**Hotel delivery robot with an advertising display**

**Who needs it and why**
- Hotel groups, and the firms that lease robots to them, want room deliveries without sending staff upstairs.
- It drives itself from reception to the room. A portrait display on its back earns advertising income on the way.
- 500 a year.

**Deliveries**
- Two separate, locked deliveries per trip, 25 kg each.
- One takes 0.5-litre bottles standing (200 mm high), the other flat goods 120 mm high. Each takes a 220 x 280 mm tray.
- Powered doors open within 3 s. A closing door presses on a hand with 10 N at most at its closing edge.
- A shut door resists a 100 N pull.
- Half a litre spilled inside stays there on a level floor.

**Size and running**
- At most 600 wide, 620 long, 1,050 mm high; 65 kg empty.
- 1.2 m/s; 6 h per charge at 120 W average.
- Display: 24-inch class, 16:9, picture 527 x 296 mm.

**Floors and safety**
- Carpet, tile and stone; thresholds to 8 mm; ramps to 10 degrees, fully loaded, at a friction of 0.5.
- Holds on those ramps without power.
- Stops from 1.2 m/s within 0.5 m on the level.
- Notices people, glass, table tops and descending stairs.
- Emergency stop to ISO 13850.
- With a flat battery, staff can push it away and take out the goods.

**Charging dock (existing)**
- Two horizontal electrodes, one above the other, 28 mm apart, their middle 88 mm above the floor.
- 29.2 V, 6 A; up to 50 N contact force in all.

**Making**
- We assemble and test in-house. Local suppliers cover machining, sheet metal, welding, casting, plastics forming and moulding, printing, rubber, finishing and electronics.

# The design

**What the floor asks**

1. **Load case.** I budget 55 kg for the robot, so it weighs 105 kg loaded. On 10 degrees the slope pulls with 105 x 9.81 x sin 10° = 179 N. On two 170 mm wheels that is 7.6 N m each.

2. **Drive: two hub wheels.** Each is rated 9 N m, 20 N m peak, with a spring-applied 10 N m brake. At 810 deg/s they run 1.2 m/s. Separate motors with belts would take the width that the battery needs between the wheels. Two driven wheels also turn the robot on the spot outside a lift.

3. **Rockers, not a rigid base.** Four castors keep a tall body upright, but a rigid base hangs its drive wheels at the foot of a ramp. With the front castors 122 mm up a 10 degree slope, the wheels would hang about 14 mm in the air. Sprung drive wheels would follow the floor, but their grip would not grow with the cargo. So each side has a 32 x 50 mm aluminium beam with the drive wheel behind its pivot and a front castor ahead. The ramp's foot turns it about 7.6 degrees, and the stop is at 8. The crest uses the full 7 degrees the other way.

4. **Pivot.** It lies 82 mm ahead of the axle, so that the body stands when cargo sits near the doors. A wheel carries about 270 N, 87 mm out from the pin's collar: 23.5 N m on a 16 mm pin, or 59 MPa. A tyre scrubbing sideways at a friction of 0.5 adds 135 N x 98 mm = 13 N m, which makes 92 MPa. A shock of three times that makes 276 MPa, against a yield of about 750 MPa for hardened 42CrMo4. The sharp corner at the collar still needs a radius and a fatigue sum. Two bronze bushes carry the beam. An upright holds each pin, dowelled to the chassis and tied at its head by a 9.5 mm beam.

5. **Grip.** A sprung plunger presses on each rocker's tail with 2.2 N/mm x 39 mm = 86 N. That puts some 125 N more on each drive wheel (86 x 198 / 122, less what it takes off the pivot). It lets go after 3 mm, or 1.1 degrees, so it cannot push the body over.

**Two deliveries under one metre**

6. **Stacked bays, unequal.** Side by side, each 220 mm tray needs another 107 mm for open leaves, rails and posts of this kind. Two make 654 mm, over the 600 mm limit. Stacked, the door frames share 432 mm. Equal frames would leave mouths of 184 mm, too low for a bottle. I make them 261 and 171 mm, with mouths of 229 and 139 mm. The flat bay goes below, which keeps both loads low.

7. **Bay frame.** Four slotted 20 mm aluminium posts carry channel rails. Each bay slides in like a drawer, complete with doors and drive. Three sheet braces stiffen the box.

8. **Liners.** Each tub has no hole and rises to a lip 13.5 mm above its floor. It holds over a litre on the level.

**Doors that give way to a hand**

9. **Two leaves a bay.** One leaf would swing twice as far into the corridor. A worm gearmotor turns a 17-tooth pinion, then two equal 60-tooth gears that turn opposite ways. Each gear drives one leaf by a belt and a friction clutch.

10. **Torque.** Each clutch slips at 0.8 N m, or 6 N at the leaf's edge, 134 mm out. The motor gives 0.5 x 60/17 = 1.76 N m against 1.6 N m for both. That margin is thin once gear losses count, so they must be measured, and a stronger motor fitted if less than 1.6 N m is left.

11. **Locks.** A sprung solenoid latch under each leaf holds 150 N. A triangular key opens it through the fascia without power. Shut leaves stand 2 mm apart, too close for a fingertip, so each has a half-round recess of 20 mm radius in its closing edge, by which it is then drawn open. Through it a bent wire could press down the latch's tongue inside the hollow leaf, so the leaf's two outer ribs must be deepened from 7 to 15 mm, as far as the leaf plate.

**Seeing, stopping and charging**

12. **Sensors.** A laser scanner looks out of a 32 mm slot between base and body. Five ultrasonic pairs see glass. One depth camera sits low in front, and one 800 mm up for table tops. Four drop sensors and a safety edge back them up.

13. **Stopping.** The stop button has two opening contacts. One cuts the supply to drive relay, brake coils and doors, so that the brakes close; the other cuts the driver's enable input.

14. **Supply.** The pack holds 25.6 V x 30 Ah = 768 Wh and lies low between the wheels. Two brass strips in an acetal block meet the dock; a hand-charger socket sits beside them.

15. **Flat battery.** A lever on each brake is reached through a blind grommet in the rear skirt.

**Skin and process at 500 a year**

16. **Large shells: thermoformed 3 mm ABS.** One-sided moulds suit parts this big at this volume. Windows are routed afterwards. Slots and oversize holes in the bonded blocks take up 1.25 mm of scatter.

17. **Door leaves: injection moulded.** They need bosses, ribs and shaft saddles, and each size runs to 1,000 a year.

18. **Frame: laser-cut sheet.** Steel for the chassis plate and the brackets, aluminium for decks, shelves and door frames. Holes then locate the frame's pieces without welding jigs.

**Making**
- Laser-cut, some folded: chassis, decks, shelves, door frames, brackets.
- Milled: rockers, uprights, contact block.
- Turned: pins, plungers, pillars; gears are hobbed.
- Sawn: posts, rails, shell blocks, rubber stops.
- Die-cut: gaskets and the red rub strip.
- Bought: hub wheels, castors, pack, servo driver, sensors, displays, computers, door motors, clutches, latches.

**Cables**
- Wheel leads hang in loops that take the rocker's travel.
- The harness rises through grommets beside the bays.
- Each skirt's leads end in a drawer connector that parts as the skirt slides off.
- The top cover's leads let it lift 200 mm before they are unplugged.

**Assembly**
1. Uprights, rockers and hub wheels onto the chassis.
2. Castor bridge, power board, battery, dock contacts.
3. Scanner deck with driver, control board and plungers; base cover and skirts.
4. Body floor and posts; each bay slides in from the front.
5. Display, top tray, console, shells, top cover.

For service, each skirt comes off after four screws. The battery then draws out forward, once the dock bracket is off.

**Check against the brief**
- Size: met, 525 x 549 x 930 mm over strip and safety edge, within 600 x 620 x 1,050 mm.
- Mass: met on the 55 kg budget, against 65 kg; to be weighed.
- Cargo sizes: met. 257 mm is clear between open leaves, and the flat floor is about 320 mm long.
- 25 kg a bay: to be tested.
- Spill: met on the level, over a litre against half; on a ramp the lip holds far less.
- Doors: 90° at 45 deg/s takes 2 s of the 3 s, met. 6 N at the edge against 10 N, met; the force rises toward the hinge.
- 100 N pull: to be tested. The latch takes up to 100 x 134/107 = 125 N of its 150 N, but holds only the leaf's lower edge, so the top corner may spring; if it does, it needs a latch too.
- Speed: met, 1.2 m/s.
- Running time: 768/120 = 6.4 h, met on nominal capacity. Aged below 720/768 = 94%, the pack falls short, so a larger one must be fitted; to be tested on an aged pack.
- Display: size class met, full picture missed. The window is 302 x 536 mm at its middle, but its bowed sides and round corners hide the picture's corners. The surround needs a window with straight sides and smaller corner radii. At the top corners the body's rounded back would leave the recess round such a window only about 5 mm deep, too shallow for its 6 mm roundings, so the shape of the back has to be worked out with it.
- Ramp: the brakes hold, 10 against 7.6 N m. Grip is to be tested: I estimate a needed friction of 0.42 to 0.46, so a wet ramp is out of bounds.
- Carpet and thresholds: to be tested; a threshold is best taken at about 0.3 m/s.
- Stop: missed on my estimates. 0.39 m at 0.19 g and 0.12 m in 0.1 s to react make 0.51 m, over 0.5 m. A quicker reaction or more load on the drive wheels has to be worked out with the moved rockers; to be tested.
- People, glass, table tops: to be tested.
- Stairs: to be tested. The drop sensors look less than 90 mm ahead, so at full speed the low depth camera must see the edge first. Where it cannot show floor for the whole stopping distance, and always in reverse, the controller holds 0.2 m/s, so that the drop sensors alone stop the robot. They see an edge about 56 mm before the front castors reach it. With an assumed 0.1 s to react and 0.19 g, the robot needs 20 + 11 = 31 mm on the level; both figures have to be measured.
- ISO 13850: to be tested, once the stop circuit's performance level is worked out.
- Flat battery: pushing it away is met by the brake levers. The key frees the doors, and the leaves are drawn open by their finger recesses against 0.8 N m / 0.114 m = 7 N; to be tested.
- Dock: pitch and height met, strips 28 mm apart about 88 mm. 6 A is under the 10 A fuse, and 50 N bends the steel bracket at 50 x 51/148 = 17 MPa, against 235 MPa: met. The safety edge above them stands 14 mm further forward, so the fit on the existing dock is to be tested.

**Risks that stay open**
- With only the upper bay loaded, near its doors, I estimate that the body starts to nod at 0.18 g and to tip at 0.28 g. The brakes can reach 235 N / 80 kg = 0.30 g. It should come back as the robot stops; to be tested.
- Empty and braked, a push of about 80 N on the top toward the doors would tip it. Against this and the tipping above, the rockers must stand further forward, in a base up to 71 mm longer, perhaps with ballast low at the back. Both reduce the ramp grip, and at the full 71 mm a ramp's foot and crest turn the rockers about 8 degrees each way, so grip, stops and plunger stroke have to be worked out with them.
- At the 7 degree stop the plunger has about 1 mm of stroke left, so a hard landing may reach it; its guide must be shortened.
- After about 2.1 mm of tyre wear the plungers stop pressing, and a loaded robot could slide down a ramp on locked wheels. The tyres must be renewed before that, when their 1.5 mm grooves are gone. A longer reach of the plungers has to be worked out with the rockers.

The model that follows doesn't yet have the moved rockers, the radius at the pins' collars, the shorter plunger guides, the larger pack, the squarer display window or the deeper leaf ribs. The rockers, the stopping distance and the test on stairs hold up its release, since people could be hurt; the window and the ribs must be settled before moulds are cut.

design.py (build123d, millimetres) builds the pieces and their assembly, and ends with product, the parts list, where each made piece names the folder of its shop programs. Its other words: bodies: what moves as one, the first standing still; joins: how the copies of a body hold; joints: a tree, each at 0 in the pose drawn; stops: copies that meet at the end of a range; couples: gears, screws, belts and cables; followers: pushed along until they touch; rolls: how it runs on the floor; springs: their two ends; cables: drawn only; order: each copy with the way it comes from, and how far; show: about six seconds of the product at work; along: threaded on before the wire is fixed; carries: the load of its use; yearly: how many are made in a year; spec: the ratings, loads, sizes and flows of such a product; drives: what moves each axis; tools: tool points with their payload. Part 1 of 4:

FILE: design.py
"""Hotel delivery robot: differential drive on rockers, two bays with powered doors, portrait advertising display on its back.

The display faces -y and the doors +y; the origin lies on the floor under the middle of the body's crowned sides.
"""

import functools
import math
from contextlib import contextmanager

from build123d import *


# Sheet gauges and bend radii
SLAB, PLATE, SHEET, THIN = 6.35, 4.76, 3.04, 1.52
PLATE_R, SHEET_R, THIN_R = 5, 4, 2
M3_FREE, M4_FREE, M5_FREE, M6_FREE, M12_FREE = 3.4, 4.5, 5.5, 6.6, 13
M3_STANDOFF, M4_STANDOFF = 4.2, 7.1  # holes for self-clinching standoffs
M4_CLINCH, M5_CLINCH = 5.4, 6.4  # and for self-clinching nuts

# Outer shape. A plan is (half width, rear y, front y, rear corner radius, front corner radius).
END_CROWN, SIDE_CROWN = 1400, 1800
BASE_PLAN, BASE_Y = (256, -267, 267, 104, 104), 7  # about its own middle
BODY_FRONT = 252
BODY_PLANS = {210: (252, -258, BODY_FRONT, 104, 86), 585: (232, -228, BODY_FRONT, 92, 70), 960: (191, -182, BODY_FRONT, 80, 56)}
FOOT_Z = 228  # lower edge of the white body
CREST, SLOPE, SHOULDER_R = (0, -150, 934), 15, 50  # the top falls toward the doors
WALL, SEAM, BOND = 3, 0.8, 0.1
REAR_SEAM_Y, FRONT_SEAM_Y, TOP_SEAM_Z = -145, 140, 790  # front and top seams
LAP_T, LAP_GAP, LAP_BOND, LAP_REACH, LAP_Z = 2, 2, 12, 6, 797  # the strips under the top's seams: on their shell, under the top cover, and their ends
SKIRT_Z, SKIRT_TUCK, SKIRT_R = 26, 8, 30
STRIP_H, STRIP_W, STRIP_PROUD = 12, 25, 1
NECK, NECK_Y, NECK_R, NECK_DRAFT, NECK_RIM, COVER_WALL = (414, 256), -78, 60, 8, 22, 2.8  # inside the scanner slot
BAND_WALL, BAND_BOND = 1.5, 0.18
BANDS = {  # turn and lean of the plane that each is drawn on, then its upper and its lower edge as arcs
    "band": (41, -2, ((-12, 727), (32, 684), (71, 646)), ((-17, 658), (-2, 656), (13, 648), (35, 636), (73, 613))),
    "tail": (86.5, 1, ((-130, 632), (-35, 574), (68, 527)), ((-130, 599), (-36, 555), (63, 520)))}  # along the side

# Advertising display
DISPLAY_AT, DISPLAY_LEAN = (0, -207, 591), 6
WINDOW, WINDOW_BOW, WINDOW_R, WINDOW_LAND = (302, 536), (6, 3), 28, 2
REVEAL_SPLAY, REVEAL_H, REVEAL_R = (0.6, 0.9), 28, 6  # widening per mm of depth at the sides and at the ends
PANEL, PANEL_T, GLASS_T, GASKET_T, VESA = (316, 546), 14, 3, 2, 100
PANEL_BACK = WALL + GASKET_T + GLASS_T + PANEL_T
BRACKET_SPAN, BRACKET_SCREWS_Z = (-70, 130), (575, 700)
EYE_Z, EYE_D, RANGER_Z, RANGER_D = 891, 8, 274, 18

# Chassis
CHASSIS_Z = SKIRT_Z + WALL
CHASSIS_TOP = CHASSIS_Z + SLAB
CHASSIS_CROSS, CHASSIS_CROSS_Y, CHASSIS_SPINE = (300, 250), 15, (132, 454)
BELLY_OPENING, BELLY_TOP, ARCH_AT, ARCH_R, ARCH_DEPTH = (344, 416), 55, (138, 29), 58, 32
DECK_Z = 178
DECK_TOP = DECK_Z + SHEET
COVER_Z = DECK_TOP + STRIP_H
SKIRT_LEAN = SKIRT_TUCK / (DECK_TOP - SKIRT_Z)
FLOOR_TOP = FOOT_Z + SHEET
BRIDGE, VALLEY_X, VALLEY_HOLES, SEAT_HOLES = (380, 84), 58, (64, 52), (172, 60)
BEAM, BEAM_Y, BEAM_T = (344, 66), 94, 9.53
BEAM_Z = DECK_Z - BEAM_T
PILLAR_D, SPACER_D, END_THREAD = 16, 12, 15
GROMMET_HOLE, GROMMET_BORE = 30, 24
SKIRT_BLOCK, SKIRT_BEVEL, SKIRT_BLOCK_HOLE, SKIRT_BLOCK_YS, SKIRT_BLOCK_X = (40, 16, 20), -3, 32, (-130, -45, 135), 110

# Castors
CASTOR_X, CASTOR_Y = 135, -168
CASTOR_D, CASTOR_W, CASTOR_H, CASTOR_TRAIL, CASTOR_ROOM = 75, 25, 100, 24, 65
CASTOR_STEM, CASTOR_T = (12, 25), 2.5
CASTOR_SWING = 8  # the rocker swings a front castor this far each way
SEAT_Z = CASTOR_H + PLATE

# Hub wheels, along their axis from the middle of the tyre outward
TRACK, WHEEL_Y, WHEEL_D, TYRE_W, WHEEL_ROOM = 400, 60, 170, 50, (62, 160)
HUB_D, HUB_FACE, BRAKE_D, BRAKE_L = 142, 29, 94, 22
AXLE_D, AXLE_FLATS, LEAD_BORE = 17, 14, 8
LEVER, LEVER_Z, LEVER_RING = (100, 18, 3), -32, (30, 60)  # a brake's hand release: arm, width, thickness
LEVER_RISE, LEVER_THROW, HANDLE_L, RELEASE_HOLE = 8, 10, 66, 50

# Rockers. Each joins a drive wheel to a front castor. The fulcrum lies so far forward that the body stands 0.25 g with both loads 70 mm
# nearer the doors than the middle of their bays
ROCKER_X, ROCKER_W, ROCKER_H, ROCKER_SPAN, ROCKER_PAD_Y, ROCKER_STEP_Y = 132, 32, 50, (-28, 220), 3, 164
FULCRUM_Y, FULCRUM_Z, FRONT_CASTOR_Y = 142, 98, 206
NOSE_UP, NOSE_DOWN = 8, 7  # degrees: enough for the foot and the crest of a 10 degree ramp
CLAMP_GAP, CAP_L, CAP_T, CAP_SCREW_Y = 0.2, 56, 9.53, 19
ROCKER_LOW = WHEEL_D / 2 - AXLE_FLATS / 2 + CLAMP_GAP
AXLE_END = ROCKER_X - ROCKER_W / 2 - TRACK / 2
PIN_D, PIN_PLAY, PIN_PRESS, END_PLAY, COLLAR_D, COLLAR_T = 16, 0.04, 0.04, 0.6, 24, 2
GROOVE_D, GROOVE_W, GROOVE_EDGE, CIRCLIP_PLAY = 15.2, 1.1, 1.5, 0.4  # for a circlip DIN 471 16 x 1 behind the upright
CIRCLIP_T, CIRCLIP_BACK, CIRCLIP_LUG, CIRCLIP_GAP, CIRCLIP_HOLE = 1, 2.2, (3.4, 3.7), 3.3, 1.7
ROCKER_BUSH_D, ROCKER_BUSH_L, ROCKER_FLANGE = 22, 16, 3
UPRIGHT, UPRIGHT_Y, UPRIGHT_SCREW_YS, UPRIGHT_RELIEF = (20, 80), 116, (94, 118), (20, 40)
DOWEL_YS, DOWEL_SEAT, DOWEL_DEPTH = (82, 130), 4.02, 8  # two dowels set each upright square to the chassis
JOURNAL_L = ROCKER_W + 2 * ROCKER_FLANGE + END_PLAY
UPRIGHT_X = ROCKER_X - JOURNAL_L / 2 - COLLAR_T - UPRIGHT[0] / 2
PIN_SEAT_END = -COLLAR_T - UPRIGHT[0]
GROOVE_Z = PIN_SEAT_END - CIRCLIP_PLAY - GROOVE_W
PIN_END = GROOVE_Z - GROOVE_EDGE
STOP, STOP_Y = (20, 18), 16

# A sprung plunger presses on each rocker's tail with 85 N, so that the braked wheels hold on 10 degrees at a friction of 0.3 empty and 0.42 loaded.
# It is captive: it lets go after one degree of the rocker, and so cannot push the body over
PLUNGER_Y, PLUNGER_LIFT, PLUNGER_STROKE, PLUNGER_PLAY = -16, 3, 21, 0.15
PLUNGER_FOOT, PLUNGER_TIP, PLUNGER_GUIDE = (24, 6), (6, 2), 18
SPRING_D, SPRING_WIRE, SPRING_COILS, SPRING_FREE = 23, 2.2, 12, 110
SPRING_L = DECK_Z - ROCKER_FLANGE - FULCRUM_Z - PLUNGER_FOOT[1]
PLUNGER_L = PLUNGER_FOOT[1] + SPRING_L + ROCKER_BUSH_L + PLUNGER_LIFT

# Battery and what else the base holds
BATTERY, BATTERY_FOOT, BATTERY_SOCKET = (170, 220, 100), (120, 15, 4.5), (67, 57)
BATTERY_CLIP, BATTERY_CLIP_Y = (90, 40), -133
DRIVER_Y, DRIVER_BODY, DRIVER_FINS, DRIVER_PORT = -40, (150, 80, 25), 6, 14
SONAR_Z, SONAR_PITCH, SONAR_HEAD, SONAR_HOLE, SONAR_X = 118, 25, 14, 18, 173
FRONT_SONAR_Z = 158
LIDAR_Y, LIDAR_D, LIDAR_HOLES, LIDAR_PLATE, LIDAR_PLATE_HOLES = 180, 70, 40, (110, 76), (94, 60)
CAMERA, CAMERA_Y, CAMERA_DROP, CAMERA_SCREW_Y = (90, 25, 25), 253.5, 10, 245
CAMERA_Z, CAMERA_WINDOW = DECK_Z - CAMERA_DROP - CAMERA[2] / 2, (84, 19)
DROP_D, DROP_L, DROP_Z, DROP_CORNERS = 12, 11, 37, {"rear": (-149, -42), "front": (163, 34)}  # the y that each looks out from, and its bearing
DOCK_Y, DOCK_Z, DOCK_BLOCK, DOCK_COUNTERBORE, DOCK_BRACKET_W, DOCK_FOOT_Y = 255, 88, (160, 56, 16), 3, 96, 196
CONTACT, CONTACT_PITCH, CONTACT_SEAT, CONTACT_STUDS, DOCK_SCREWS, TERMINAL_WAY = (90, 12), 28, 1, 72, 60, 14
MAIN_SWITCH_X, MAIN_SWITCH_SEAT, DOCK_BLOCK_R = 65, (20, 6), 14  # the charging socket lies opposite
EDGE_Z, EDGE_H, EDGE_PROUD, EDGE_END_Y, EDGE_LEAD_X = 132, 20, 16, 174, 74
LIGHT_Y, LIGHT_L, LIGHT_W, LIGHT_H = 60, 100, 10, 20  # half of each bar hangs below the skirt's edge
PLUG, PLUG_NOSE, PLUG_HOLES, PLUG_AT, SOCKET = (38, 24, 12), (26, 9, 6), (15, 7), (EDGE_LEAD_X, 222), (38, 20, 16)  # a skirt's drawer connector
PLUG_BLOCK, PLUG_Z = (37, 42, 12), DECK_Z - CAMERA_DROP - SOCKET[2]
LOOM_Z, LOOM_CLIP, LOOM_CLIP_BEARINGS = 135, (12, 8, 10), (32, 48, 99, 113, 132, 148)  # the leads along a skirt's wall

# Frame
POST, POST_LIP, POST_X, POST_YS = 20, 1.8, 172, (-110, 80)
TRAY_Z, TRAY_SPAN, TRAY_TONGUE = 774, (-160, 205), (62, 22)
TRAY_TOP = TRAY_Z + SHEET
RISER_X, RISER_Y, RISER_CLIP_ZS = 171, -78, (400, 650)
BRACE_EDGE = 9.5
FOOT_BLOCK, HEAD_BLOCK, CORNER_BLOCK, FASCIA_BLOCK = (30, 20, 12), (30, 16, 18), (38, 14, 18), (30, 60, 18)  # length, width, height
FOOT_BEVEL, HEAD_BEVEL, CORNER_BEVEL, BLOCK_HOLE, CORNER_HOLE = 2.5, 6.5, 7.5, 21, 32
FOOT_BLOCK_YS, HEAD_BLOCK_YS, CORNER_BLOCK_Y, FASCIA_BLOCK_Y = (-160, -115, 156), (-45, 80), -151.5, 130
SLOTTED_BLOCK_Y, FOOT_LIFT, SHELL_PLAY = 112, 1.5, 1.25  # a shell hangs from the tray; pegs and screws leave it this much either way
TAB, TAB_ZS, PEG_D, PEG_L = (16, 30, 3), (410, 600), 4, 12
PEG_HOLE = PEG_D - 0.03
VENT, VENT_X, VENT_Z = (80, 9), 98, 780
INLET, INLET_Z, INLET_PITCH, INLET_COUNT = (32, 4), 257, 8, 11  # too narrow for a finger: the lower door belts run just behind

# Bays, from the top of their shelf
BAYS = {"lower": 285, "upper": 510}
LOW_H, TALL_H = 171, 261  # of the door frames. Bottles stand in the upper bay; with the flat bay below, both loads lie lowest
RAIL, RAIL_WALL, SHELF_PLAY, LIP_LEAD = (38, 13), 2.5, 1, (20, 6)
SHELF_X, SHELF_SPAN, SHELF_LIP, SHELF_LIP_END, SHELF_SCREW_Z = POST_X - POST / 2 - RAIL_WALL - SHELF_PLAY, (-160, 243), 32, 222, -21
RAIL_Z, POST_FRONT = RAIL[0] / 2 - RAIL_WALL - SHELF_LIP, POST_YS[1] + POST / 2
EAR, EAR_WALL, EAR_SCREWS = (25, 40, 22), 3, (15, 32)
LINER_X, LINER_BACK, LINER_H, LINER_WALL, LINER_FLANGE, LINER_DRAFT = 149, -156, 105, 2.5, 9, 3
LINER_GAP, LIP_SLOPE, LAMP_Y, LAMP_LEAD_X = 3, 30, 150, 80
FRAME_Y, FRAME_X, OPENING_W, FRAME_RIM, FRAME_R, JAMB_Y, FRAME_STUD_X = 213.5, 155, 276, 16, 14, 243, 90
MOUTH_GASKET_W, ROOF_DROP, LEAF_INSET = 302, 6, 4.5
SHELF_BACK = SHELF_SPAN[0] - SHEET_R - SHEET
BRACE_HOLES = (POST_YS[1] - POST_YS[0], BAYS["upper"] - BAYS["lower"])

# Door drive
MODULE, GEAR_TEETH, PINION_TEETH, BACKLASH, GEAR_W = 1, 60, 17, 0.08, 6
PULLEY_TEETH, BELT_TEETH, BELT_PITCH, BELT_W, BELT_SLANT = 24, 100, 3, 9, 22.5
BELT_SET = 1  # the door frame slides this far each way on the shelf, which tensions both belts
BELT_SPAN = (BELT_TEETH - PULLEY_TEETH) * BELT_PITCH / 2
GEAR_X = MODULE * GEAR_TEETH / 2
PIVOT_X, PIVOT_Y = GEAR_X + BELT_SPAN * math.cos(math.radians(BELT_SLANT)), 232.5
GEAR_Y = PIVOT_Y - BELT_SPAN * math.sin(math.radians(BELT_SLANT))
PINION_Y = GEAR_Y - MODULE * (GEAR_TEETH + PINION_TEETH) / 2
GEAR_TURN = 90 / GEAR_TEETH  # a quarter of a pitch, so that the two equal gears mesh
PINION_TURN = 90 + (GEAR_TURN * GEAR_TEETH + 8 * 360) / PINION_TEETH  # a tooth in the gear's gap, the set screw toward the rear
DRIVE_GAP = 30
DRIVE_TOP = -SHEET - DRIVE_GAP
DRIVE_Z = DRIVE_TOP - SHEET
DRIVE_PLATE, DRIVE_PLATE_Y, DRIVE_POSTS = (164, 144), 136, ((-72, 76), (72, 76), (-72, 178), (72, 178))
SHAFT_D, SHAFT_FLAT, SHAFT_PLAY, BUSH_D, BUSH_FLANGE = 8, 3, 0.04, 10, 1
PULLEY_Z, PULLEY_HUB, PULLEY_L = DRIVE_TOP + BUSH_FLANGE + 0.1, 7.5, 20.2
CLUTCH_D, CLUTCH_L = 26, 15
CLUTCH_Z = PULLEY_Z - CLUTCH_L
GEAR_Z, GEAR_HUB, PINION_HUB, HUB_L = DRIVE_Z - 0.2, 16, 12, 6
MOTOR_HOLES, MOTOR_SHAFT, MOTOR_FLAT = ((8, -9), (8, 9), (-25, -9), (-25, 9)), 6, 2.5
LEAF_L, LEAF_R, LEAF_BACK, LEAF_WALL, LEAF_RIB, LEAF_DRAFT = PIVOT_X - 1, 14, -5, 2.2, 1.2, 1
BOSS_XS, BOSS_INSET, LEAF_SCREW_INSET, LEAF_SWING = (-20, -115), 33, 48, 90
GRIP_R = 20  # of the finger recess in a leaf's closing edge
PLATE_INSET, DOOR_GAP, DOOR_STOP, DOOR_STOP_Z = LEAF_INSET + LEAF_WALL + 0.75, 2.5, (60, 8, 11), 12
OPEN_STOP, OPEN_STOP_Z = (24, 8, 2.6), 20
LATCH_X, LATCH_Y, LATCH, LATCH_FLANGE, LATCH_HOLES = 28, 234, (24, 16, 28), (46, 2), 36
TONGUE, TONGUE_SPAN, LATCH_STROKE = (10, 8), (-16, 13.5), 10
LATCH_KEY, LATCH_KEY_Z, KEY_HOLE = 5, -20, 11
SWITCH_X, SWITCH_Y, SWITCH_NOSE, SWITCH_L = 62, 235, 6, 20

# Top of the robot, along the slope from the crest
BUTTON_S, BUTTON_PANEL, BUTTON_WINDOW, BUTTON_WINDOW_X = 252, (170, 56), (110, 28), -9
BUTTON_HOLE, BUTTON_X, PORT_HOLE, PORT_X = 16.2, 31, 12.2, -55
SCREEN_S, SCREEN, SCREEN_FACE, SCREEN_HOLES = 132, (246, 160), (222, 140), 75
TOP_SCREW_X, TOP_SCREW_S, CONSOLE_DEPTH = 72, 45, 24
CONSOLE_W, CONSOLE_YS, CONSOLE_FOOT, CONSOLE_SCREW_X = 164, (-131, 135), 26, 60
COMPUTER, COMPUTER_Y, COMPUTER_HOLES = (120, 100, 40), -55, (90, 112)
AERIAL, AERIALS = (16, 50), {"Wi-Fi": (-130, 168), "mobile": (130, 168), "lift radio": (132, 15)}
HIGH_CAMERA_Y, HIGH_CAMERA_Z, HIGH_WINDOW, PANE_W, PANE_T, PANE_FLAT = 227, TRAY_TOP + CAMERA_DROP + CAMERA[2] / 2, (96, 24), 110, 1, 6
TOP_PLUG, TOP_PLUG_AT = (12, 44, 44), (-150, 104)
FAN_AT, FAN_HOLES, SPEAKER_AT, SPEAKER_HOLES, AIR_HOLE = (182, -8), 32, (182, 42), 33, 37

# Circuit boards: size, y of the middle, length of the standoffs, and where each socket stands
BOARD_T, POWER_T = 1.6, 2
POWER_BOARD, POWER_LIFT, DRIVER_BASE = (184, 80), 10, 2.5
POWER_SOCKETS = {"battery": (68, -30), "driver": (68, 30), "dock": (-64, 0), "charger": (-12, 9), "computer": (-72, -30), "displays": (-72, 30), "controller": (-82, 0)}
CONTROL_BOARD, CONTROL_Y, CONTROL_LIFT = (140, 100), -35, 10
CONTROL_SOCKETS = {
    "front skirt": (-45, 43), "pack": (-20, 43),
    "brake right": (62, 28), "rear skirt": (62, -14),
    "brake left": (-62, 28), "power": (-62, 10), "driver": (-62, -20), "ranger": (-62, -32),
    "stop": (-44, -43), "buttons": (-24, -43), "lower door": (14, -43), "computer": (30, -43), "upper door": (47, -43)}
DOOR_BOARD, DOOR_BOARD_Y, DOOR_LIFT = (96, 56), 94, 8
DOOR_SOCKETS = {"bus": (-4, -18.5), "lamp": (24, -21.5), "motor": (-28, 22), "latch left": (-41.5, 7), "leaf left": (-41.5, -7), "latch right": (41.5, 7), "leaf right": (41.5, -7)}
TABLET_BOARD, TABLET_Y, TABLET_LIFT = (140, 90), 70, 10

RISE, HANG = (Align.CENTER, Align.CENTER, Align.MIN), (Align.CENTER, Align.CENTER, Align.MAX)
SIDES = {"left": -1, "right": 1}


def pair(x, *ys):
    """Points at -x and +x for each y."""
    return [(side * x, y) for y in ys for side in (-1, 1)]


def grid(size, centre=(0, 0)):
    """The four corners of a hole pattern."""
    return [(centre[0] + x, centre[1] + y) for x, y in pair(size[0] / 2, -size[1] / 2, size[1] / 2)]


def shifted(spots, y):
    return [(u, v + y) for u, v in spots]


def tan(degrees):
    return math.tan(math.radians(degrees))


# Hole patterns that two pieces share
REAR_CASTORS, FRONT_CASTORS = pair(CASTOR_X, CASTOR_Y), pair(ROCKER_X, FRONT_CASTOR_Y)
UPRIGHT_SCREWS, DOWELS, PLUNGERS = pair(UPRIGHT_X, *UPRIGHT_SCREW_YS), pair(UPRIGHT_X, *DOWEL_YS), pair(ROCKER_X, PLUNGER_Y)
PILLARS = pair(178, -148)
DECK_SPACERS, BEAM_SPACERS = pair(POST_X, -130) + pair(150, 10), pair(163, 100)  # rear and front ones stand beside the posts
SPACERS = DECK_SPACERS + BEAM_SPACERS
POSTS = pair(POST_X, *POST_YS)
RISERS = pair(RISER_X, RISER_Y)
DECK_WAYS = pair(118, -65) + pair(44, 25)
VALLEY_SCREWS = grid(VALLEY_HOLES, (0, CASTOR_Y))
BATTERY_SCREWS = pair(50, BATTERY[1] / 2 + 8)
DOCK_FOOT_SCREWS = pair(32, DOCK_FOOT_Y + 12)
DRIVER_SCREWS = grid(SEAT_HOLES, (0, DRIVER_Y))
LIDAR_PLATE_SCREWS = grid(LIDAR_PLATE_HOLES, (0, LIDAR_Y))
COVER_SCREWS = pair(240, BASE_Y - 70, BASE_Y + 70)
TOP_SCREWS = pair(TOP_SCREW_X, TOP_SCREW_S, BUTTON_S)
CAMERA_SCREWS = pair(22.5, CAMERA_SCREW_Y)
HIGH_CAMERA_SCREWS = shifted(CAMERA_SCREWS, HIGH_CAMERA_Y - CAMERA_Y)
PLUG_SCREWS, SOCKET_SCREWS = pair(*PLUG_HOLES), pair(PLUG_HOLES[0], PLUG_HOLES[1] - SOCKET[1])
CONSOLE_SCREWS = pair(CONSOLE_SCREW_X, CONSOLE_YS[0] - CONSOLE_FOOT + 8, CONSOLE_YS[1] + CONSOLE_FOOT - 8)
LATCHES, SWITCHES = pair(LATCH_X, LATCH_Y), pair(SWITCH_X, SWITCH_Y)
LATCH_STUDS = pair(LATCH_X - LATCH_HOLES / 2, LATCH_Y) + pair(LATCH_X + LATCH_HOLES / 2, LATCH_Y)
FRAME_STUDS = pair(FRAME_STUD_X, LATCH_Y)
CONTROL_HOLES, DOOR_HOLES, TABLET_HOLES = grid((130, 90)) + [(0, -45), (0, 45)], grid((86, 46)), grid((130, 80))

TOP = Plane(CREST, (1, 0, 0), (0, tan(SLOPE), 1))
DISPLAY = Plane(DISPLAY_AT, (1, 0, 0), (0, -1, tan(DISPLAY_LEAN)))
PLUGS = {end: Pos(0, BASE_Y, PLUG_Z) * Rot(0, 0, 90 - 90 * end) * Pos(*PLUG_AT) for end in (-1, 1)}  # y points at the rear (-1) or the front skirt (1)
SOCKET_HOLES = [tuple((at * Pos(*spot)).position)[:2] for at in PLUGS.values() for spot in SOCKET_SCREWS]


# ---------------------------------------------------------------- The skin

def outline(plan, inset=0, flat_front=False):
    """A plan: crowned ends and sides with round corners."""
    half, rear, front, rear_r, front_r = plan
    with BuildSketch() as sketch:
        with Locations((0, rear + END_CROWN)):
            Circle(END_CROWN - inset)
        for side in (-1, 1):
            with Locations(Location((side * (half - SIDE_CROWN), 0), 90)):
                Circle(SIDE_CROWN - inset, mode=Mode.INTERSECT)
        with Locations((0, front - END_CROWN)):
            if flat_front:
                Rectangle(END_CROWN, 2 * (END_CROWN - inset), mode=Mode.INTERSECT)
            else:
                Circle(END_CROWN - inset, mode=Mode.INTERSECT)
        corners = sketch.vertices().sort_by(Axis.Y)
        fillet(corners[:2], rear_r - inset)
        fillet(sketch.vertices().sort_by(Axis.Y)[-2:], front_r - inset)
    return sketch.face()


def base_outline(inset):
    return Pos(0, BASE_Y) * outline(BASE_PLAN, inset)


def body_outline(z, inset):
    """The body's plan at a height between its three given plans."""
    shares = [math.prod((z - other) / (level - other) for other in BODY_PLANS if other != level) for level in BODY_PLANS]
    return outline([sum(share * size for share, size in zip(shares, sizes)) for sizes in zip(*BODY_PLANS.values())], inset, flat_front=True)


@functools.cache
def body(inset=0):
    """The white body as one solid, or what lies that far inside it."""
    with BuildPart() as solid:
        loft([Pos(0, 0, z) * outline(plan, inset, flat_front=True) for z, plan in BODY_PLANS.items()])
        split(bisect_by=TOP.offset(-inset), keep=Keep.BOTTOM)
        fillet(solid.faces().sort_by(Axis.Z)[-1].edges(), SHOULDER_R - inset)
    return solid.part


@functools.cache
def base(inset=0):
    """The black base as one solid, drawn on past its top edge."""
    with BuildPart() as solid:
        loft([Pos(0, 0, z) * base_outline(inset + SKIRT_LEAN * (DECK_TOP - z)) for z in (SKIRT_Z + inset, COVER_Z)], ruled=True)
        fillet(solid.faces().sort_by(Axis.Z)[0].edges(), SKIRT_R - inset)
    return solid.part


def on_skin(solid, start, way):
    """Where a line from inside leaves the solid: a plane with z outward and x level."""
    point, normal = max(solid.find_intersection_points(Axis(start, way)), key=lambda hit: hit[0].dot(Vector(way)))
    return Plane(point, Vector(0, 0, 1).cross(normal), normal)


def window(grow_x=0, grow_y=0):
    """The display's opening: bowed edges and round corners."""
    x, y = WINDOW[0] / 2 + grow_x, WINDOW[1] / 2 + grow_y
    a, b = x - WINDOW_BOW[0], y - WINDOW_BOW[1]
    with BuildSketch() as sketch:
        with BuildLine():
            for turn in (1, -1):
                ThreePointArc((turn * a, -turn * b), (turn * x, 0), (turn * a, turn * b))
                ThreePointArc((turn * a, turn * b), (0, turn * y), (-turn * a, turn * b))
        make_face()
        fillet(sketch.vertices(), WINDOW_R + (grow_x + grow_y) / 2)
    return sketch.face()


@functools.cache
def recessed_body(inset=0):
    """The body with the bevelled recess of the display."""
    with BuildPart() as solid:
        add(body(inset))
        loft([DISPLAY.offset(h) * window(*(WINDOW_LAND + k * h + inset * math.hypot(1, k) for k in REVEAL_SPLAY)) for h in (-inset, REVEAL_H)], ruled=True, mode=Mode.SUBTRACT)
        fillet(solid.edges(Select.NEW), REVEAL_R - inset)
    return solid.part


def between(low, high):
    """A box from corner to corner."""
    return Solid.make_box(*(b - a for a, b in zip(low, high)), Plane(low))


def holes(d, spots, depth=None):
    """Holes in the piece that is being built."""
    with Locations(*spots):
        Hole(d / 2, depth)


def circles(d, spots):
    """Holes in the sketch that is being drawn."""
    with Locations(*spots):
        Circle(d / 2, mode=Mode.SUBTRACT)


def bent(points, t, r):
    """The section of a bent sheet, from the corners of its middle line."""
    with BuildSketch() as sketch:
        with BuildLine() as middle:
            FilletPolyline(*points, radius=r + t / 2)
        sides = [[edge.position_at(u) + edge.tangent_at(u).cross(Vector(0, 0, side * t / 2)) for u in (0, 0.5, 1)] for side in (1, -1) for edge in middle.wire().order_edges()]
        with BuildLine() as rim:
            for a, m, b in sides:
                Line(a, b) if (m - a).cross(b - a).length < 1e-6 else ThreePointArc(a, m, b)
            half = len(sides) // 2
            Line(sides[0][0], sides[half][0])
            Line(sides[half - 1][2], sides[-1][2])
        make_face(rim.edges())
    return sketch.face()


def turned(points):
    """A section to revolve about z, from its (radius, z) corners."""
    return Face(Wire.make_polygon([(r, 0, z) for r, z in points]))


EYE = on_skin(body(), (0, 0, EYE_Z), (0, -1, 0))
RANGER = on_skin(body(), (0, 0, RANGER_Z), (0, -1, 0))
EDGE_LEAD = on_skin(base(), (EDGE_LEAD_X, 0, EDGE_Z), (0, 1, 0))
DROPS = {f"{end} {side}": on_skin(base(), (x * (BASE_PLAN[0] - BASE_PLAN[3] - SKIRT_TUCK), y, DROP_Z), Vector(x, 0, 0).rotate(Axis.Z, x * bearing))
         for end, (y, bearing) in DROP_CORNERS.items() for side, x in SIDES.items()}  # under the skirt's four corners, looking down and outward
LEVER_WAY = Vector(0, -1, 0).rotate(Axis.X, -LEVER_RISE)
RELEASES = [on_skin(base(), Vector(0, WHEEL_Y, WHEEL_D / 2) + LEVER_WAY * LEVER[0], (x, 0, 0)) for x in SIDES.values()]
SONARS = {"rear": on_skin(base(), (0, 0, SONAR_Z), (0, -1, 0))} | {
    f"{end} {side}": on_skin(base(), (x * SONAR_X, 0, z), (0, y, 0)) for end, y, z in (("rear", -1, SONAR_Z), ("front", 1, FRONT_SONAR_Z)) for side, x in SIDES.items()}


def room(inside, corners, way):
    """How far these corners can go before the first of them meets the wall."""
    return min((on_skin(inside, corner - way * 20, way).origin - corner).dot(way) for corner in corners)


def block_place(inside, spot, way, z, size, bevel, gap):
    """Where a block with its underside at z meets a wall: its x points at the wall."""
    _, width, height = size
    wall = on_skin(inside, (*spot, z + height / 2), way)
    at = Plane((wall.origin.X, wall.origin.Y, z), (wall.z_dir.X, wall.z_dir.Y, 0), (0, 0, 1))
    corners = [at.from_local_coords((tan(bevel) * (height / 2 - h), w, h)) for w, h in pair(width / 2, 0, height)]
    return at.location * Pos(room(inside, corners, at.x_dir) - gap, 0, 0)


def block_places(ys, z, size, bevel, inside=body(WALL), gap=BOND / 2):
    return [block_place(inside, (0, y), (side, 0, 0), z, size, bevel, gap) for side, y in pair(1, *ys)]


def block_holes(places, back=BLOCK_HOLE):
    return [(round(p.X, 1), round(p.Y, 1)) for p in ((place * Pos(-back, 0, 0)).position for place in places)]


def tab_place(side, y, z):
    """Where a tab lies behind a seam."""
    wall = on_skin(body(WALL), (0, y, z), (side, 0, 0))
    return wall.location * Pos(0, 0, room(body(WALL), [wall.from_local_coords(corner) for corner in grid(TAB)], wall.z_dir) - BOND / 2)


def skirt_screw(block):
    """Where the screw of a skirt block bears on the skirt."""
    axis = Plane(block * SKIRT_SCREW)
    return axis.offset((on_skin(base(), axis.origin, axis.z_dir).origin - axis.origin).length).location


FOOT_BLOCKS = block_places(FOOT_BLOCK_YS, FLOOR_TOP + FOOT_LIFT, FOOT_BLOCK, FOOT_BEVEL)
SLOTTED_BLOCKS = block_places([SLOTTED_BLOCK_Y], FLOOR_TOP + FOOT_LIFT, FOOT_BLOCK, FOOT_BEVEL)
HEAD_BLOCKS = block_places(HEAD_BLOCK_YS, TRAY_TOP, HEAD_BLOCK, HEAD_BEVEL)
CORNER_BLOCKS = block_places([CORNER_BLOCK_Y], TRAY_TOP, CORNER_BLOCK, CORNER_BEVEL)
FASCIA_BLOCKS = block_places([FASCIA_BLOCK_Y], TRAY_TOP, FASCIA_BLOCK, HEAD_BEVEL)
TABS = [tab_place(side, y, z) for side, y in pair(1, REAR_SEAM_Y, FRONT_SEAM_Y) for z in TAB_ZS]
PEGS = block_holes(FOOT_BLOCKS + SLOTTED_BLOCKS)
END_SHELL_SCREWS = block_holes(CORNER_BLOCKS, CORNER_HOLE) + block_holes(FASCIA_BLOCKS)  # all four lie under the top cover's opening
TRAY_NUTS = block_holes(HEAD_BLOCKS) + END_SHELL_SCREWS + CONSOLE_SCREWS + grid(COMPUTER_HOLES, (0, COMPUTER_Y)) + list(AERIALS.values())
SKIRT_BLOCK_Z, SKIRT_SCREW = DECK_Z - SKIRT_BLOCK[2], Location((0, 0, SKIRT_BLOCK[2] / 2), (0, 90 - SKIRT_BEVEL, 0))
SKIRT_BLOCKS = block_places(SKIRT_BLOCK_YS, SKIRT_BLOCK_Z, SKIRT_BLOCK, SKIRT_BEVEL, base(WALL), 0) + [
    block_place(base(WALL), spot, (0, 1, 0), SKIRT_BLOCK_Z, SKIRT_BLOCK, SKIRT_BEVEL, 0) for spot in pair(SKIRT_BLOCK_X, 0)]
SKIRT_BLOCK_SCREWS = [(p.X, p.Y) for p in ((block * Pos(-SKIRT_BLOCK_HOLE, 0, 0)).position for block in SKIRT_BLOCKS)]
SKIRT_SCREWS = [skirt_screw(block) for block in SKIRT_BLOCKS]
PLUG_BLOCKS = {end: block_place(base(WALL), (at.position.X, 0), (0, end, 0), PLUG_Z + PLUG[2], PLUG_BLOCK, SKIRT_BEVEL, BOND / 2) for end, at in PLUGS.items()}
PLUG_BLOCK_HOLES = [tuple((PLUG_BLOCKS[1].inverse() * PLUGS[1] * Pos(*spot)).position)[:2] for spot in PLUG_SCREWS]


# ---------------------------------------------------------------- Shells and covers

def make_display_surround():
    with BuildPart() as shell:
        add(recessed_body())
        add(recessed_body(WALL), mode=Mode.SUBTRACT)
        add(between((-300, -300, FOOT_Z), (300, REAR_SEAM_Y - SEAM / 2, 1000)), mode=Mode.INTERSECT)
        extrude(DISPLAY * window(), 2 * WALL, both=True, mode=Mode.SUBTRACT)
        holes(EYE_D, [EYE.location], 2 * WALL)
        holes(RANGER_D, [RANGER.location], 2 * WALL)
    return shell.part


def vent_slots():
    with BuildSketch() as sketch:
        with Locations(*pair(VENT_X, VENT_Z)):
            SlotOverall(*VENT)
    return sketch.sketch


def inlet_slots():
    with BuildSketch() as sketch:
        with Locations(*pair(VENT_X, INLET_Z)), GridLocations(INLET_PITCH, 0, INLET_COUNT, 1):
            SlotOverall(*INLET, rotation=90)
    return sketch.sketch


def side_shell(side):
    with BuildPart() as shell:
        add(body())
        add(body(WALL), mode=Mode.SUBTRACT)
        add(between((min(0, 300 * side), REAR_SEAM_Y + SEAM / 2, FOOT_Z), (max(0, 300 * side), FRONT_SEAM_Y - SEAM / 2, TOP_SEAM_Z - SEAM / 2)), mode=Mode.INTERSECT)
    return shell.part


def make_left_shell():
    return side_shell(-1)


def make_right_shell():
    return side_shell(1)


def door_windows():
    with BuildSketch() as sketch:
        for z, h in zip(BAYS.values(), (LOW_H, TALL_H)):
            with Locations((0, z + h / 2)):
                RectangleRounded(2 * (PIVOT_X + LEAF_R + DOOR_GAP), h - 2 * (LEAF_INSET - DOOR_GAP), 3.5)
    return sketch.sketch


def high_window():
    with BuildSketch() as sketch:
        with Locations((0, HIGH_CAMERA_Z)):
            RectangleRounded(*HIGH_WINDOW, 8)
    return sketch.sketch


def key_holes():
    with BuildSketch() as sketch:
        with Locations(*pair(LATCH_X, *(z + LATCH_KEY_Z for z in BAYS.values()))):
            Circle(KEY_HOLE / 2)
    return sketch.sketch


def make_fascia():
    with BuildPart() as shell:
        add(body())
        add(body(WALL), mode=Mode.SUBTRACT)
        add(between((-300, FRONT_SEAM_Y + SEAM / 2, FOOT_Z), (300, 300, 1000)), mode=Mode.INTERSECT)
        extrude(Plane.XZ * door_windows(), -300, mode=Mode.SUBTRACT)
        extrude(Plane.XZ * inlet_slots(), -300, mode=Mode.SUBTRACT)  # air comes in below the doors
        extrude(Plane.XZ * vent_slots(), -300, mode=Mode.SUBTRACT)  # air and sound leave above them
        extrude(Plane.XZ * high_window(), -300, mode=Mode.SUBTRACT)
        extrude(Plane.XZ * key_holes(), -300, mode=Mode.SUBTRACT)  # without power, a triangular key draws the latches
    return shell.part


def make_camera_pane():  # bonded behind the upper camera's window
    depth = WALL + BOND + PANE_T / 2
    top, y = TOP.offset(-depth).origin, BODY_FRONT - depth
    corner, leg = Vector(y, top.Z - (y - top.Y) * tan(SLOPE)), Vector(0, -PANE_FLAT - (SHOULDER_R - depth) * tan(45 - SLOPE / 2))
    with BuildPart() as pane:
        extrude(Plane.YZ * bent([corner + leg, corner, corner + leg.rotate(Axis.Z, -90 - SLOPE)], PANE_T, SHOULDER_R - depth - PANE_T / 2), PANE_W / 2, both=True)
    return pane.part


def under_seam(end, span, depths):
    """A layer under the top's rear (-1) or front seam (1). Its span runs from the seam toward that end of the robot."""
    low, high = sorted((FRONT_SEAM_Y if end > 0 else REAR_SEAM_Y) + end * reach for reach in span)
    with BuildPart() as layer:
        add(between((-300, low, LAP_Z), (300, high, 1000)))
        add(body(WALL + depths[0]), mode=Mode.INTERSECT)
        add(body(WALL + depths[1]), mode=Mode.SUBTRACT)
    return layer.part


def lap_strip(end):
    """It bridges the seam and carries the seal, so that a spill runs off outside."""
    return under_seam(end, (-LAP_REACH, LAP_BOND), (LAP_GAP, LAP_GAP + LAP_T))


def make_rear_lap_strip():
    return lap_strip(-1)


def make_front_lap_strip():
    return lap_strip(1)


def lap_tape(end):
    return under_seam(end, (0, LAP_BOND), (0, LAP_GAP))


def seam_seal(end):  # the top cover squeezes it by a third
    return under_seam(end, (-LAP_REACH, 0), (-LAP_GAP / 2, LAP_GAP))


def button_window():
    with BuildSketch() as sketch:
        with Locations((BUTTON_WINDOW_X, BUTTON_S)):
            RectangleRounded(*BUTTON_WINDOW, 6)
    return sketch.sketch


def top_windows():
    with BuildSketch() as sketch:
        add(button_window())
        with Locations((0, SCREEN_S)):
            RectangleRounded(SCREEN_FACE[0] + 1, SCREEN_FACE[1] + 1, 5.5)
    return sketch.sketch


def make_top_cover():
    with BuildPart() as shell:
        add(body())
        add(body(WALL), mode=Mode.SUBTRACT)
        add(between((-300, REAR_SEAM_Y + SEAM / 2, TOP_SEAM_Z + SEAM / 2), (300, FRONT_SEAM_Y - SEAM / 2, 1000)), mode=Mode.INTERSECT)
        extrude(TOP * top_windows(), 2 * WALL, both=True, mode=Mode.SUBTRACT)
        holes(M4_FREE, [TOP.location * Pos(x, s, 0) for x, s in TOP_SCREWS], 2 * WALL)
    return shell.part


def band_plane(kind, side):
    turn, lean = BANDS[kind][:2]
    across = Vector(1, 0, 0).rotate(Axis.Z, side * turn)
    return Plane((0, 0, 0), across, (across.Y, -across.X, tan(lean)))


def band_outline(kind, side):
    upper, lower = ([(side * x, y) for x, y in edge] for edge in BANDS[kind][2:])
    with BuildSketch() as sketch:
        with BuildLine():
            for edge in (upper, lower):
                for k in range(0, len(edge) - 1, 2):
                    ThreePointArc(*edge[k:k + 3])
            Line(upper[0], lower[0])
            Line(upper[-1], lower[-1])
        make_face()
    return sketch.face()


def band(kind, side):
    """A length of the dark band. It ends at the seam, so that surround and side shell come off singly."""
    with BuildPart() as strip:
        extrude(band_outline(kind, side), 400, dir=(0, 0, 1))
        add(band_plane(kind, side).to_local_coords(body(-BAND_BOND - BAND_WALL)), mode=Mode.INTERSECT)
        add(band_plane(kind, side).to_local_coords(body(-BAND_BOND)), mode=Mode.SUBTRACT)
    return strip.part


def make_left_band():
    return band("band", -1)


def make_right_band():
    return band("band", 1)


def make_left_tail():
    return band("tail", -1)


def make_right_tail():
    return band("tail", 1)


def wheel_ways():
    """The room that the drive wheels and the swinging castors take."""
    with BuildSketch() as sketch:
        with Locations(*REAR_CASTORS):
            Circle(CASTOR_ROOM)
        with Locations(*FRONT_CASTORS):
            SlotCenterToCenter(2 * CASTOR_SWING, 2 * CASTOR_ROOM, 90)
        with Locations(*pair(TRACK / 2 + 2, WHEEL_Y)):
            Rectangle(*WHEEL_ROOM)
    return sketch.sketch


def belly_opening():
    with BuildSketch() as sketch:
        with Locations((0, BASE_Y)):
            Rectangle(*BELLY_OPENING)
        add(wheel_ways())
        with Locations((0, LIGHT_Y)):
            Rectangle(2 * BASE_PLAN[0], LIGHT_L + 2)  # a notch in each side, out of which a floor light shines
        fillet(sketch.vertices().filter_by(lambda corner: abs(abs(corner.Y - FRONT_CASTOR_Y) - CASTOR_SWING) > 0.01), 4)
    return sketch.sketch


def castor_arches():
    with BuildSketch() as sketch:
        with Locations(*pair(*ARCH_AT)):
            Circle(ARCH_R)
    return sketch.sketch


def nose_windows():
    with BuildSketch() as sketch:
        with Locations((0, DOCK_Z)):
            RectangleRounded(DOCK_BLOCK[0] + 2, DOCK_BLOCK[1] + 2, DOCK_BLOCK_R + 1)
        with Locations((0, CAMERA_Z)):
            SlotOverall(*CAMERA_WINDOW)
    return sketch.sketch


def skirt_half(end):
    """The rear (-1) or the front half (1). Each slides off level after four screws, with the robot standing, and unplugs itself."""
    with BuildPart() as skirt:
        add(base())
        add(base(WALL), mode=Mode.SUBTRACT)
        add(between((-300, min(end * SEAM / 2, end * 300), 0), (300, max(end * SEAM / 2, end * 300), DECK_TOP)), mode=Mode.INTERSECT)  # side seams
        extrude(belly_opening(), BELLY_TOP, mode=Mode.SUBTRACT)
        holes(M4_FREE, [at for at in SKIRT_SCREWS if end * at.position.Y > 0], 2 * WALL)
        holes(SONAR_HOLE, [at.location * Pos(x, 0, 0) for at in SONARS.values() if end * at.origin.Y > 0 for x, _ in pair(SONAR_PITCH / 2, 0)], 3 * WALL)
        holes(DROP_D, [at.location for at in DROPS.values() if end * at.origin.Y > 0], 2 * WALL)
    return skirt.part


def make_rear_skirt():
    with BuildPart() as skirt:
        add(skirt_half(-1))
        holes(RELEASE_HOLE, [at.location for at in RELEASES], 2 * WALL)  # a finger reaches the brakes' handles
    return skirt.part


def make_front_skirt():
    with BuildPart() as skirt:
        add(skirt_half(1))
        extrude(Plane.XZ.offset(-DOCK_Y) * nose_windows(), -30, mode=Mode.SUBTRACT)
        extrude(Plane.XZ.offset(-BASE_Y - BASE_PLAN[2]) * castor_arches(), ARCH_DEPTH, mode=Mode.SUBTRACT)  # in reverse the castors swing out here, behind the safety edge
        holes(5, [EDGE_LEAD.location], 2 * WALL)
    return skirt.part


def neck(inset=0):
    """The base cover as one solid: a flange with the raised neck that fills the back of the scanner slot."""
    with BuildPart() as solid:
        with BuildSketch(Plane.XY.offset(COVER_WALL - inset)):
            with Locations((0, NECK_Y)):
                shrink = inset * tan(45 - NECK_DRAFT / 2)
                RectangleRounded(NECK[0] - 2 * shrink, NECK[1] - 2 * shrink, NECK_R - shrink)
        extrude(amount=FOOT_Z - 0.3 - COVER_Z - COVER_WALL, taper=NECK_DRAFT)
        fillet(solid.faces().sort_by(Axis.Z)[-1].edges(), 6 - inset)
        with Locations((0, 0, COVER_WALL - inset)):
            Box(570, 580, 10, align=HANG)
        fillet(solid.faces().filter_by(Axis.Z).sort_by(Axis.Z)[1].inner_wires()[0].edges(), 3 + inset)
    return solid.part


def cover_windows():
    with BuildSketch() as sketch:
        with Locations((0, NECK_Y)):
            RectangleRounded(NECK[0] - 2 * NECK_RIM + 10, NECK[1] - 2 * NECK_RIM + 10, NECK_R - NECK_RIM + 5)
        with Locations((0, LIDAR_Y)):
            Circle(LIDAR_D / 2 + 1.5)
        with Locations(*BEAM_SPACERS):
            Circle(SPACER_D / 2 + 1)
    return sketch.sketch


def make_base_cover():
    with BuildPart() as cover:
        add(neck())
        add(neck(COVER_WALL), mode=Mode.SUBTRACT)
        extrude(base_outline(2), 50, mode=Mode.INTERSECT)
        extrude(cover_windows(), 50, mode=Mode.SUBTRACT)
        holes(M4_FREE, COVER_SCREWS)
    return cover.part


def make_rub_strip():
    with BuildPart() as strip:
        with BuildSketch():
            add(outline(BASE_PLAN, -STRIP_PROUD))
            add(outline(BASE_PLAN, STRIP_W - STRIP_PROUD), mode=Mode.SUBTRACT)
            split(bisect_by=Plane.XZ.offset(0.2))
            circles(M4_STANDOFF + 0.4, shifted(COVER_SCREWS[:2], -BASE_Y))
        extrude(amount=STRIP_H)
    return strip.part


def bevelled_block(size, bevel):
    """A block inside a shell, with its face cut to the lean of the wall."""
    length, width, height = size
    lean = tan(bevel) * height / 2
    with BuildPart() as block:
        with BuildSketch(Plane.XZ):
            Polygon((-length, 0), (lean, 0), (-lean, height), (-length, height), align=None)
        extrude(amount=width / 2, both=True)
    return block.part


def shell_block(size, bevel, hole, back=BLOCK_HOLE):
    """Those of the white shells are bonded in a fixture that has the frame's pegs and nuts."""
    with BuildPart() as block:
        add(bevelled_block(size, bevel))
        holes(hole, [(-back, 0)])
    return block.part


PEG_FREE, SHELL_HOLE = PEG_D + 0.2, 4 + 2 * SHELL_PLAY


def make_foot_block():
    return shell_block(FOOT_BLOCK, FOOT_BEVEL, PEG_FREE)


def peg_slot():
    with BuildSketch() as sketch:
        with Locations((-BLOCK_HOLE, 0)):
            SlotCenterToCenter(2 * SHELL_PLAY, PEG_FREE, 90)
    return sketch.sketch


def make_slotted_block():  # takes up a side shell's scatter in length; surround and fascia spring that far across their open side
    with BuildPart() as block:
        add(make_foot_block())
        extrude(peg_slot(), FOOT_BLOCK[2], mode=Mode.SUBTRACT)
    return block.part


def make_head_block():
    return shell_block(HEAD_BLOCK, HEAD_BEVEL, SHELL_HOLE)


def make_corner_block():
    return shell_block(CORNER_BLOCK, CORNER_BEVEL, SHELL_HOLE, CORNER_HOLE)


def make_fascia_block():
    return shell_block(FASCIA_BLOCK, HEAD_BEVEL, SHELL_HOLE)


def make_seam_tab():  # a side shell's edge lies on it, flush with its neighbour
    with BuildPart() as tab:
        Box(*TAB, align=HANG)
    return tab.part


def make_skirt_block():
    with BuildPart() as block:
        add(shell_block(SKIRT_BLOCK, SKIRT_BEVEL, 4, SKIRT_BLOCK_HOLE))
        holes(4, [SKIRT_SCREW], END_THREAD)
    return block.part


def make_plug_block():  # bonded to a skirt while its plug sits in a fixture's socket
    with BuildPart() as block:
        add(bevelled_block(PLUG_BLOCK, SKIRT_BEVEL))
        holes(3, PLUG_BLOCK_HOLES)
    return block.part

def make_button_panel():  # flat, so that the stop button stands 27 clear of it and nothing collects round the buttons
    with BuildPart() as panel:
        with BuildSketch():
            RectangleRounded(*BUTTON_PANEL, 14)
            circles(BUTTON_HOLE, [(0, 0), *pair(BUTTON_X, 0)])
            circles(PORT_HOLE, [(PORT_X, 0)])
            circles(M4_FREE, pair(TOP_SCREW_X, 0))
        extrude(amount=SHEET)
    return panel.part


def make_screen_gasket():
    with BuildPart() as gasket:
        with BuildSketch():
            RectangleRounded(*SCREEN, 6)
            RectangleRounded(SCREEN_FACE[0] + 1, SCREEN_FACE[1] + 1, 5.5, mode=Mode.SUBTRACT)
        extrude(amount=1.5 * GASKET_T)  # the top cover squeezes it by a third
    return gasket.part


def make_display_gasket():
    with BuildPart() as gasket:
        with BuildSketch():
            RectangleRounded(*PANEL, 20)
            add(window(0.5, 0.5), mode=Mode.SUBTRACT)
        extrude(amount=1.5 * GASKET_T)  # the surround squeezes it by a third
    return gasket.part


# ---------------------------------------------------------------- Chassis and frame

def make_chassis_plate():
    with BuildPart() as plate:
        with BuildSketch() as sketch:
            with Locations((0, CHASSIS_CROSS_Y)):
                Rectangle(*CHASSIS_CROSS)
            with Locations((0, BASE_Y)):
                Rectangle(*CHASSIS_SPINE)
            with Locations(*REAR_CASTORS, *shifted(FRONT_CASTORS, -CASTOR_SWING)):
                Circle(CASTOR_ROOM, mode=Mode.SUBTRACT)
            fillet(sketch.vertices(), 4)
            circles(M6_FREE, UPRIGHT_SCREWS)
            circles(PEG_HOLE, DOWELS)
            circles(12, pair(ROCKER_X, WHEEL_Y - CAP_SCREW_Y, WHEEL_Y + CAP_SCREW_Y))  # a key reaches the axle clamps through these
            circles(6, VALLEY_SCREWS + BATTERY_SCREWS + DOCK_FOOT_SCREWS)
        extrude(amount=SLAB)
    return plate.part


def make_castor_bridge():
    low, high = PLATE / 2, SEAT_Z - CHASSIS_TOP - PLATE / 2
    end = BRIDGE[0] / 2
    with BuildPart() as bridge:
        extrude(Plane.XZ * bent([(-end, high), (-VALLEY_X, high), (-VALLEY_X, low), (VALLEY_X, low), (VALLEY_X, high), (end, high)], PLATE, PLATE_R), BRIDGE[1] / 2, both=True)
        holes(M6_FREE, shifted(VALLEY_SCREWS + PILLARS, -CASTOR_Y))
        holes(M12_FREE, pair(CASTOR_X, 0))
        holes(3, grid(SEAT_HOLES))
    return bridge.part


def column(d, length, thread):
    """A round column with a tapped hole in each end."""
    r, m = d / 2, thread / 2
    with BuildPart() as part:
        revolve(turned([(m, 0), (r - 0.5, 0), (r, 0.5), (r, length - 0.5), (r - 0.5, length), (m, length), (m, length - END_THREAD), (0, length - END_THREAD), (0, END_THREAD), (m, END_THREAD)]))
    return part.part


def make_pillar():
    return column(PILLAR_D, DECK_Z - SEAT_Z, 6)


def make_spacer():
    return column(SPACER_D, FOOT_Z - DECK_TOP, 6)


def make_deck_beam():  # ties the uprights' heads and carries the body's front spacers
    with BuildPart() as beam:
        with BuildSketch():
            with Locations((0, BEAM_Y)):
                RectangleRounded(*BEAM, 5)
            circles(M6_FREE, UPRIGHT_SCREWS + BEAM_SPACERS)
        extrude(amount=BEAM_T)
    return beam.part


def make_battery_clip():  # the pack's rear foot slides under it
    with BuildPart() as clip:
        with BuildSketch():
            with Locations((0, BATTERY_CLIP_Y)):
                RectangleRounded(*BATTERY_CLIP, 5)
            circles(M6_FREE, VALLEY_SCREWS[2:])
        extrude(amount=SHEET)
    return clip.part


def make_scanner_plate():  # the scanner comes out downward on it
    with BuildPart() as plate:
        with BuildSketch():
            RectangleRounded(*LIDAR_PLATE, 6)
            circles(M3_FREE, grid((LIDAR_HOLES, LIDAR_HOLES)))
            circles(M4_FREE, grid(LIDAR_PLATE_HOLES))
        extrude(amount=SHEET)
    return plate.part


def make_scanner_deck():
    with BuildPart() as deck:
        with BuildSketch():
            add(base_outline(WALL + 0.8))
            with Locations(*pair(TRACK / 2 + 2, WHEEL_Y - 3)):
                RectangleRounded(TYRE_W + 6, 60, 5, mode=Mode.SUBTRACT)  # the tyres rise into these
            circles(LIDAR_D + 3, [(0, LIDAR_Y)])
            with Locations((0, LIDAR_Y - LIDAR_D / 2)):
                RectangleRounded(18, 36, 4, mode=Mode.SUBTRACT)  # for the scanner's plug
            circles(GROMMET_HOLE, DECK_WAYS)
            circles(M6_FREE, PILLARS + SPACERS + UPRIGHT_SCREWS)
            circles(M4_FREE, SKIRT_BLOCK_SCREWS)
            circles(M3_FREE, CAMERA_SCREWS + SOCKET_HOLES)
            circles(ROCKER_BUSH_D, PLUNGERS)
            circles(M4_STANDOFF, COVER_SCREWS)
            circles(M4_CLINCH, LIDAR_PLATE_SCREWS)
            circles(M3_STANDOFF, shifted(CONTROL_HOLES, CONTROL_Y))
            circles(3, DRIVER_SCREWS)
        extrude(amount=SHEET)
    return deck.part


def make_body_floor():
    with BuildPart() as floor:
        with BuildSketch():
            add(body_outline(FLOOR_TOP, WALL + 1))
            circles(GROMMET_HOLE, RISERS)
            circles(M6_FREE, SPACERS)
            circles(M5_FREE, POSTS)
            circles(PEG_HOLE, PEGS)
            with Locations((0, CONTROL_Y)):
                RectangleRounded(CONTROL_BOARD[0] + 20, CONTROL_BOARD[1] + 20, 10, mode=Mode.SUBTRACT)  # the control board comes out here, once the lower bay is drawn forward
        extrude(amount=SHEET)
    return floor.part


def post_section():
    """20 x 20 profile with four T-slots and a core hole for M5."""
    with BuildSketch() as sketch:
        RectangleRounded(POST, POST, 1.5)
        with PolarLocations(0, 4):
            lip = POST / 2 - POST_LIP
            half = [(4, 2.7), (6.8, 5.5), (lip, 5.5), (lip, 3.1), (11, 3.1)]
            Polygon(*[(x, -y) for x, y in half], *half[::-1], align=None, mode=Mode.SUBTRACT)
        Circle(2.1, mode=Mode.SUBTRACT)
    return sketch.face()


def make_post():
    length = TRAY_Z - FLOOR_TOP
    with BuildPart() as post:
        extrude(post_section(), length)
        holes(5, [(0, 0, 0), (0, 0, length)], END_THREAD)
        holes(M5_FREE, [Location((0, 0, z + RAIL_Z - FLOOR_TOP), (0, 90, 0)) for z in BAYS.values()], POST)
    return post.part


def make_rail():  # a shelf's lip slides in it and cannot tip; the bevelled mouth leads the lip in
    height, width = RAIL
    with BuildPart() as rail:
        with BuildSketch(Plane.XZ.offset(-POST_FRONT)):
            Rectangle(width, height, align=(Align.MIN, Align.CENTER))
            with Locations((RAIL_WALL, 0)):
                Rectangle(width, height - 2 * RAIL_WALL, align=(Align.MIN, Align.CENTER), mode=Mode.SUBTRACT)
        extrude(amount=POST_FRONT - SHELF_SPAN[0])
        split(bisect_by=Plane((0, POST_FRONT, 0), z_dir=(1, 1, 0)), keep=Keep.BOTTOM)
        holes(5, [Location((0, y, 0), (0, 90, 0)) for y in POST_YS])
    return rail.part


def make_ear():  # fixes a bay to the face of a front post; its hole takes up the shelf's scatter in width
    across, along, height = EAR
    with BuildPart() as ear:
        with BuildSketch():
            Rectangle(across, EAR_WALL, align=Align.MIN)
            Rectangle(EAR_WALL, along, align=Align.MIN)
        extrude(amount=height / 2, both=True)
        holes(M6_FREE, [Location((POST_X - SHELF_X, 0, 0), (90, 0, 0))])
        holes(M5_FREE, [Location((0, y, 0), (0, 90, 0)) for y in EAR_SCREWS])
    return ear.part


def make_brace():  # a shear panel: between the rails at each side, between the shelves at the back
    with BuildPart() as brace:
        with BuildSketch():
            RectangleRounded(BRACE_HOLES[0] + 2 * BRACE_EDGE, BRACE_HOLES[1] + 2 * BRACE_EDGE, 6)
            circles(M5_FREE, grid(BRACE_HOLES))
        extrude(amount=THIN)
    return brace.part


def make_top_tray():
    with BuildPart() as tray:
        with BuildSketch() as sketch:
            add(body_outline(TRAY_TOP, WALL + 2))
            with Locations((0, sum(TRAY_SPAN) / 2)):
                Rectangle(600, TRAY_SPAN[1] - TRAY_SPAN[0], mode=Mode.INTERSECT)
            with Locations((0, TRAY_SPAN[1])):
                RectangleRounded(TRAY_TONGUE[0], 2 * TRAY_TONGUE[1], 6)
            circles(M3_FREE, HIGH_CAMERA_SCREWS)
            circles(GROMMET_HOLE, RISERS)
            circles(M5_FREE, POSTS)
            circles(M4_CLINCH, TRAY_NUTS)
            circles(M3_STANDOFF, shifted(TABLET_HOLES, TABLET_Y))
            for spot, pitch in ((FAN_AT, FAN_HOLES), (SPEAKER_AT, SPEAKER_HOLES)):
                circles(AIR_HOLE - 2, pair(*spot))
                circles(3, [hole for centre in pair(*spot) for hole in grid((pitch, pitch), centre)[1:3]])
        extrude(amount=SHEET)
    return tray.part


def make_console():  # carries the touch screen and the top cover
    middle = TOP.offset(-CONSOLE_DEPTH - SHEET / 2).origin
    roof = [(y, middle.Z - (y - middle.Y) * tan(SLOPE)) for y in CONSOLE_YS]
    (rear, front), foot = CONSOLE_YS, TRAY_TOP + SHEET / 2
    with BuildPart() as console:
        extrude(Plane.YZ * bent([(rear - CONSOLE_FOOT, foot), (rear, foot), *roof, (front, foot), (front + CONSOLE_FOOT, foot)], SHEET, SHEET_R), CONSOLE_W / 2, both=True)
        holes(M4_FREE, [(x, y, foot) for x, y in CONSOLE_SCREWS], SHEET)
        with BuildSketch(TOP.offset(-CONSOLE_DEPTH)):
            add(button_window())
            with Locations(*TOP_SCREWS):
                Circle(M4_STANDOFF / 2)
            with Locations(*grid((SCREEN_HOLES, SCREEN_HOLES), (0, SCREEN_S))):
                Circle(M4_FREE / 2)
        extrude(amount=-SHEET, mode=Mode.SUBTRACT)
    return console.part
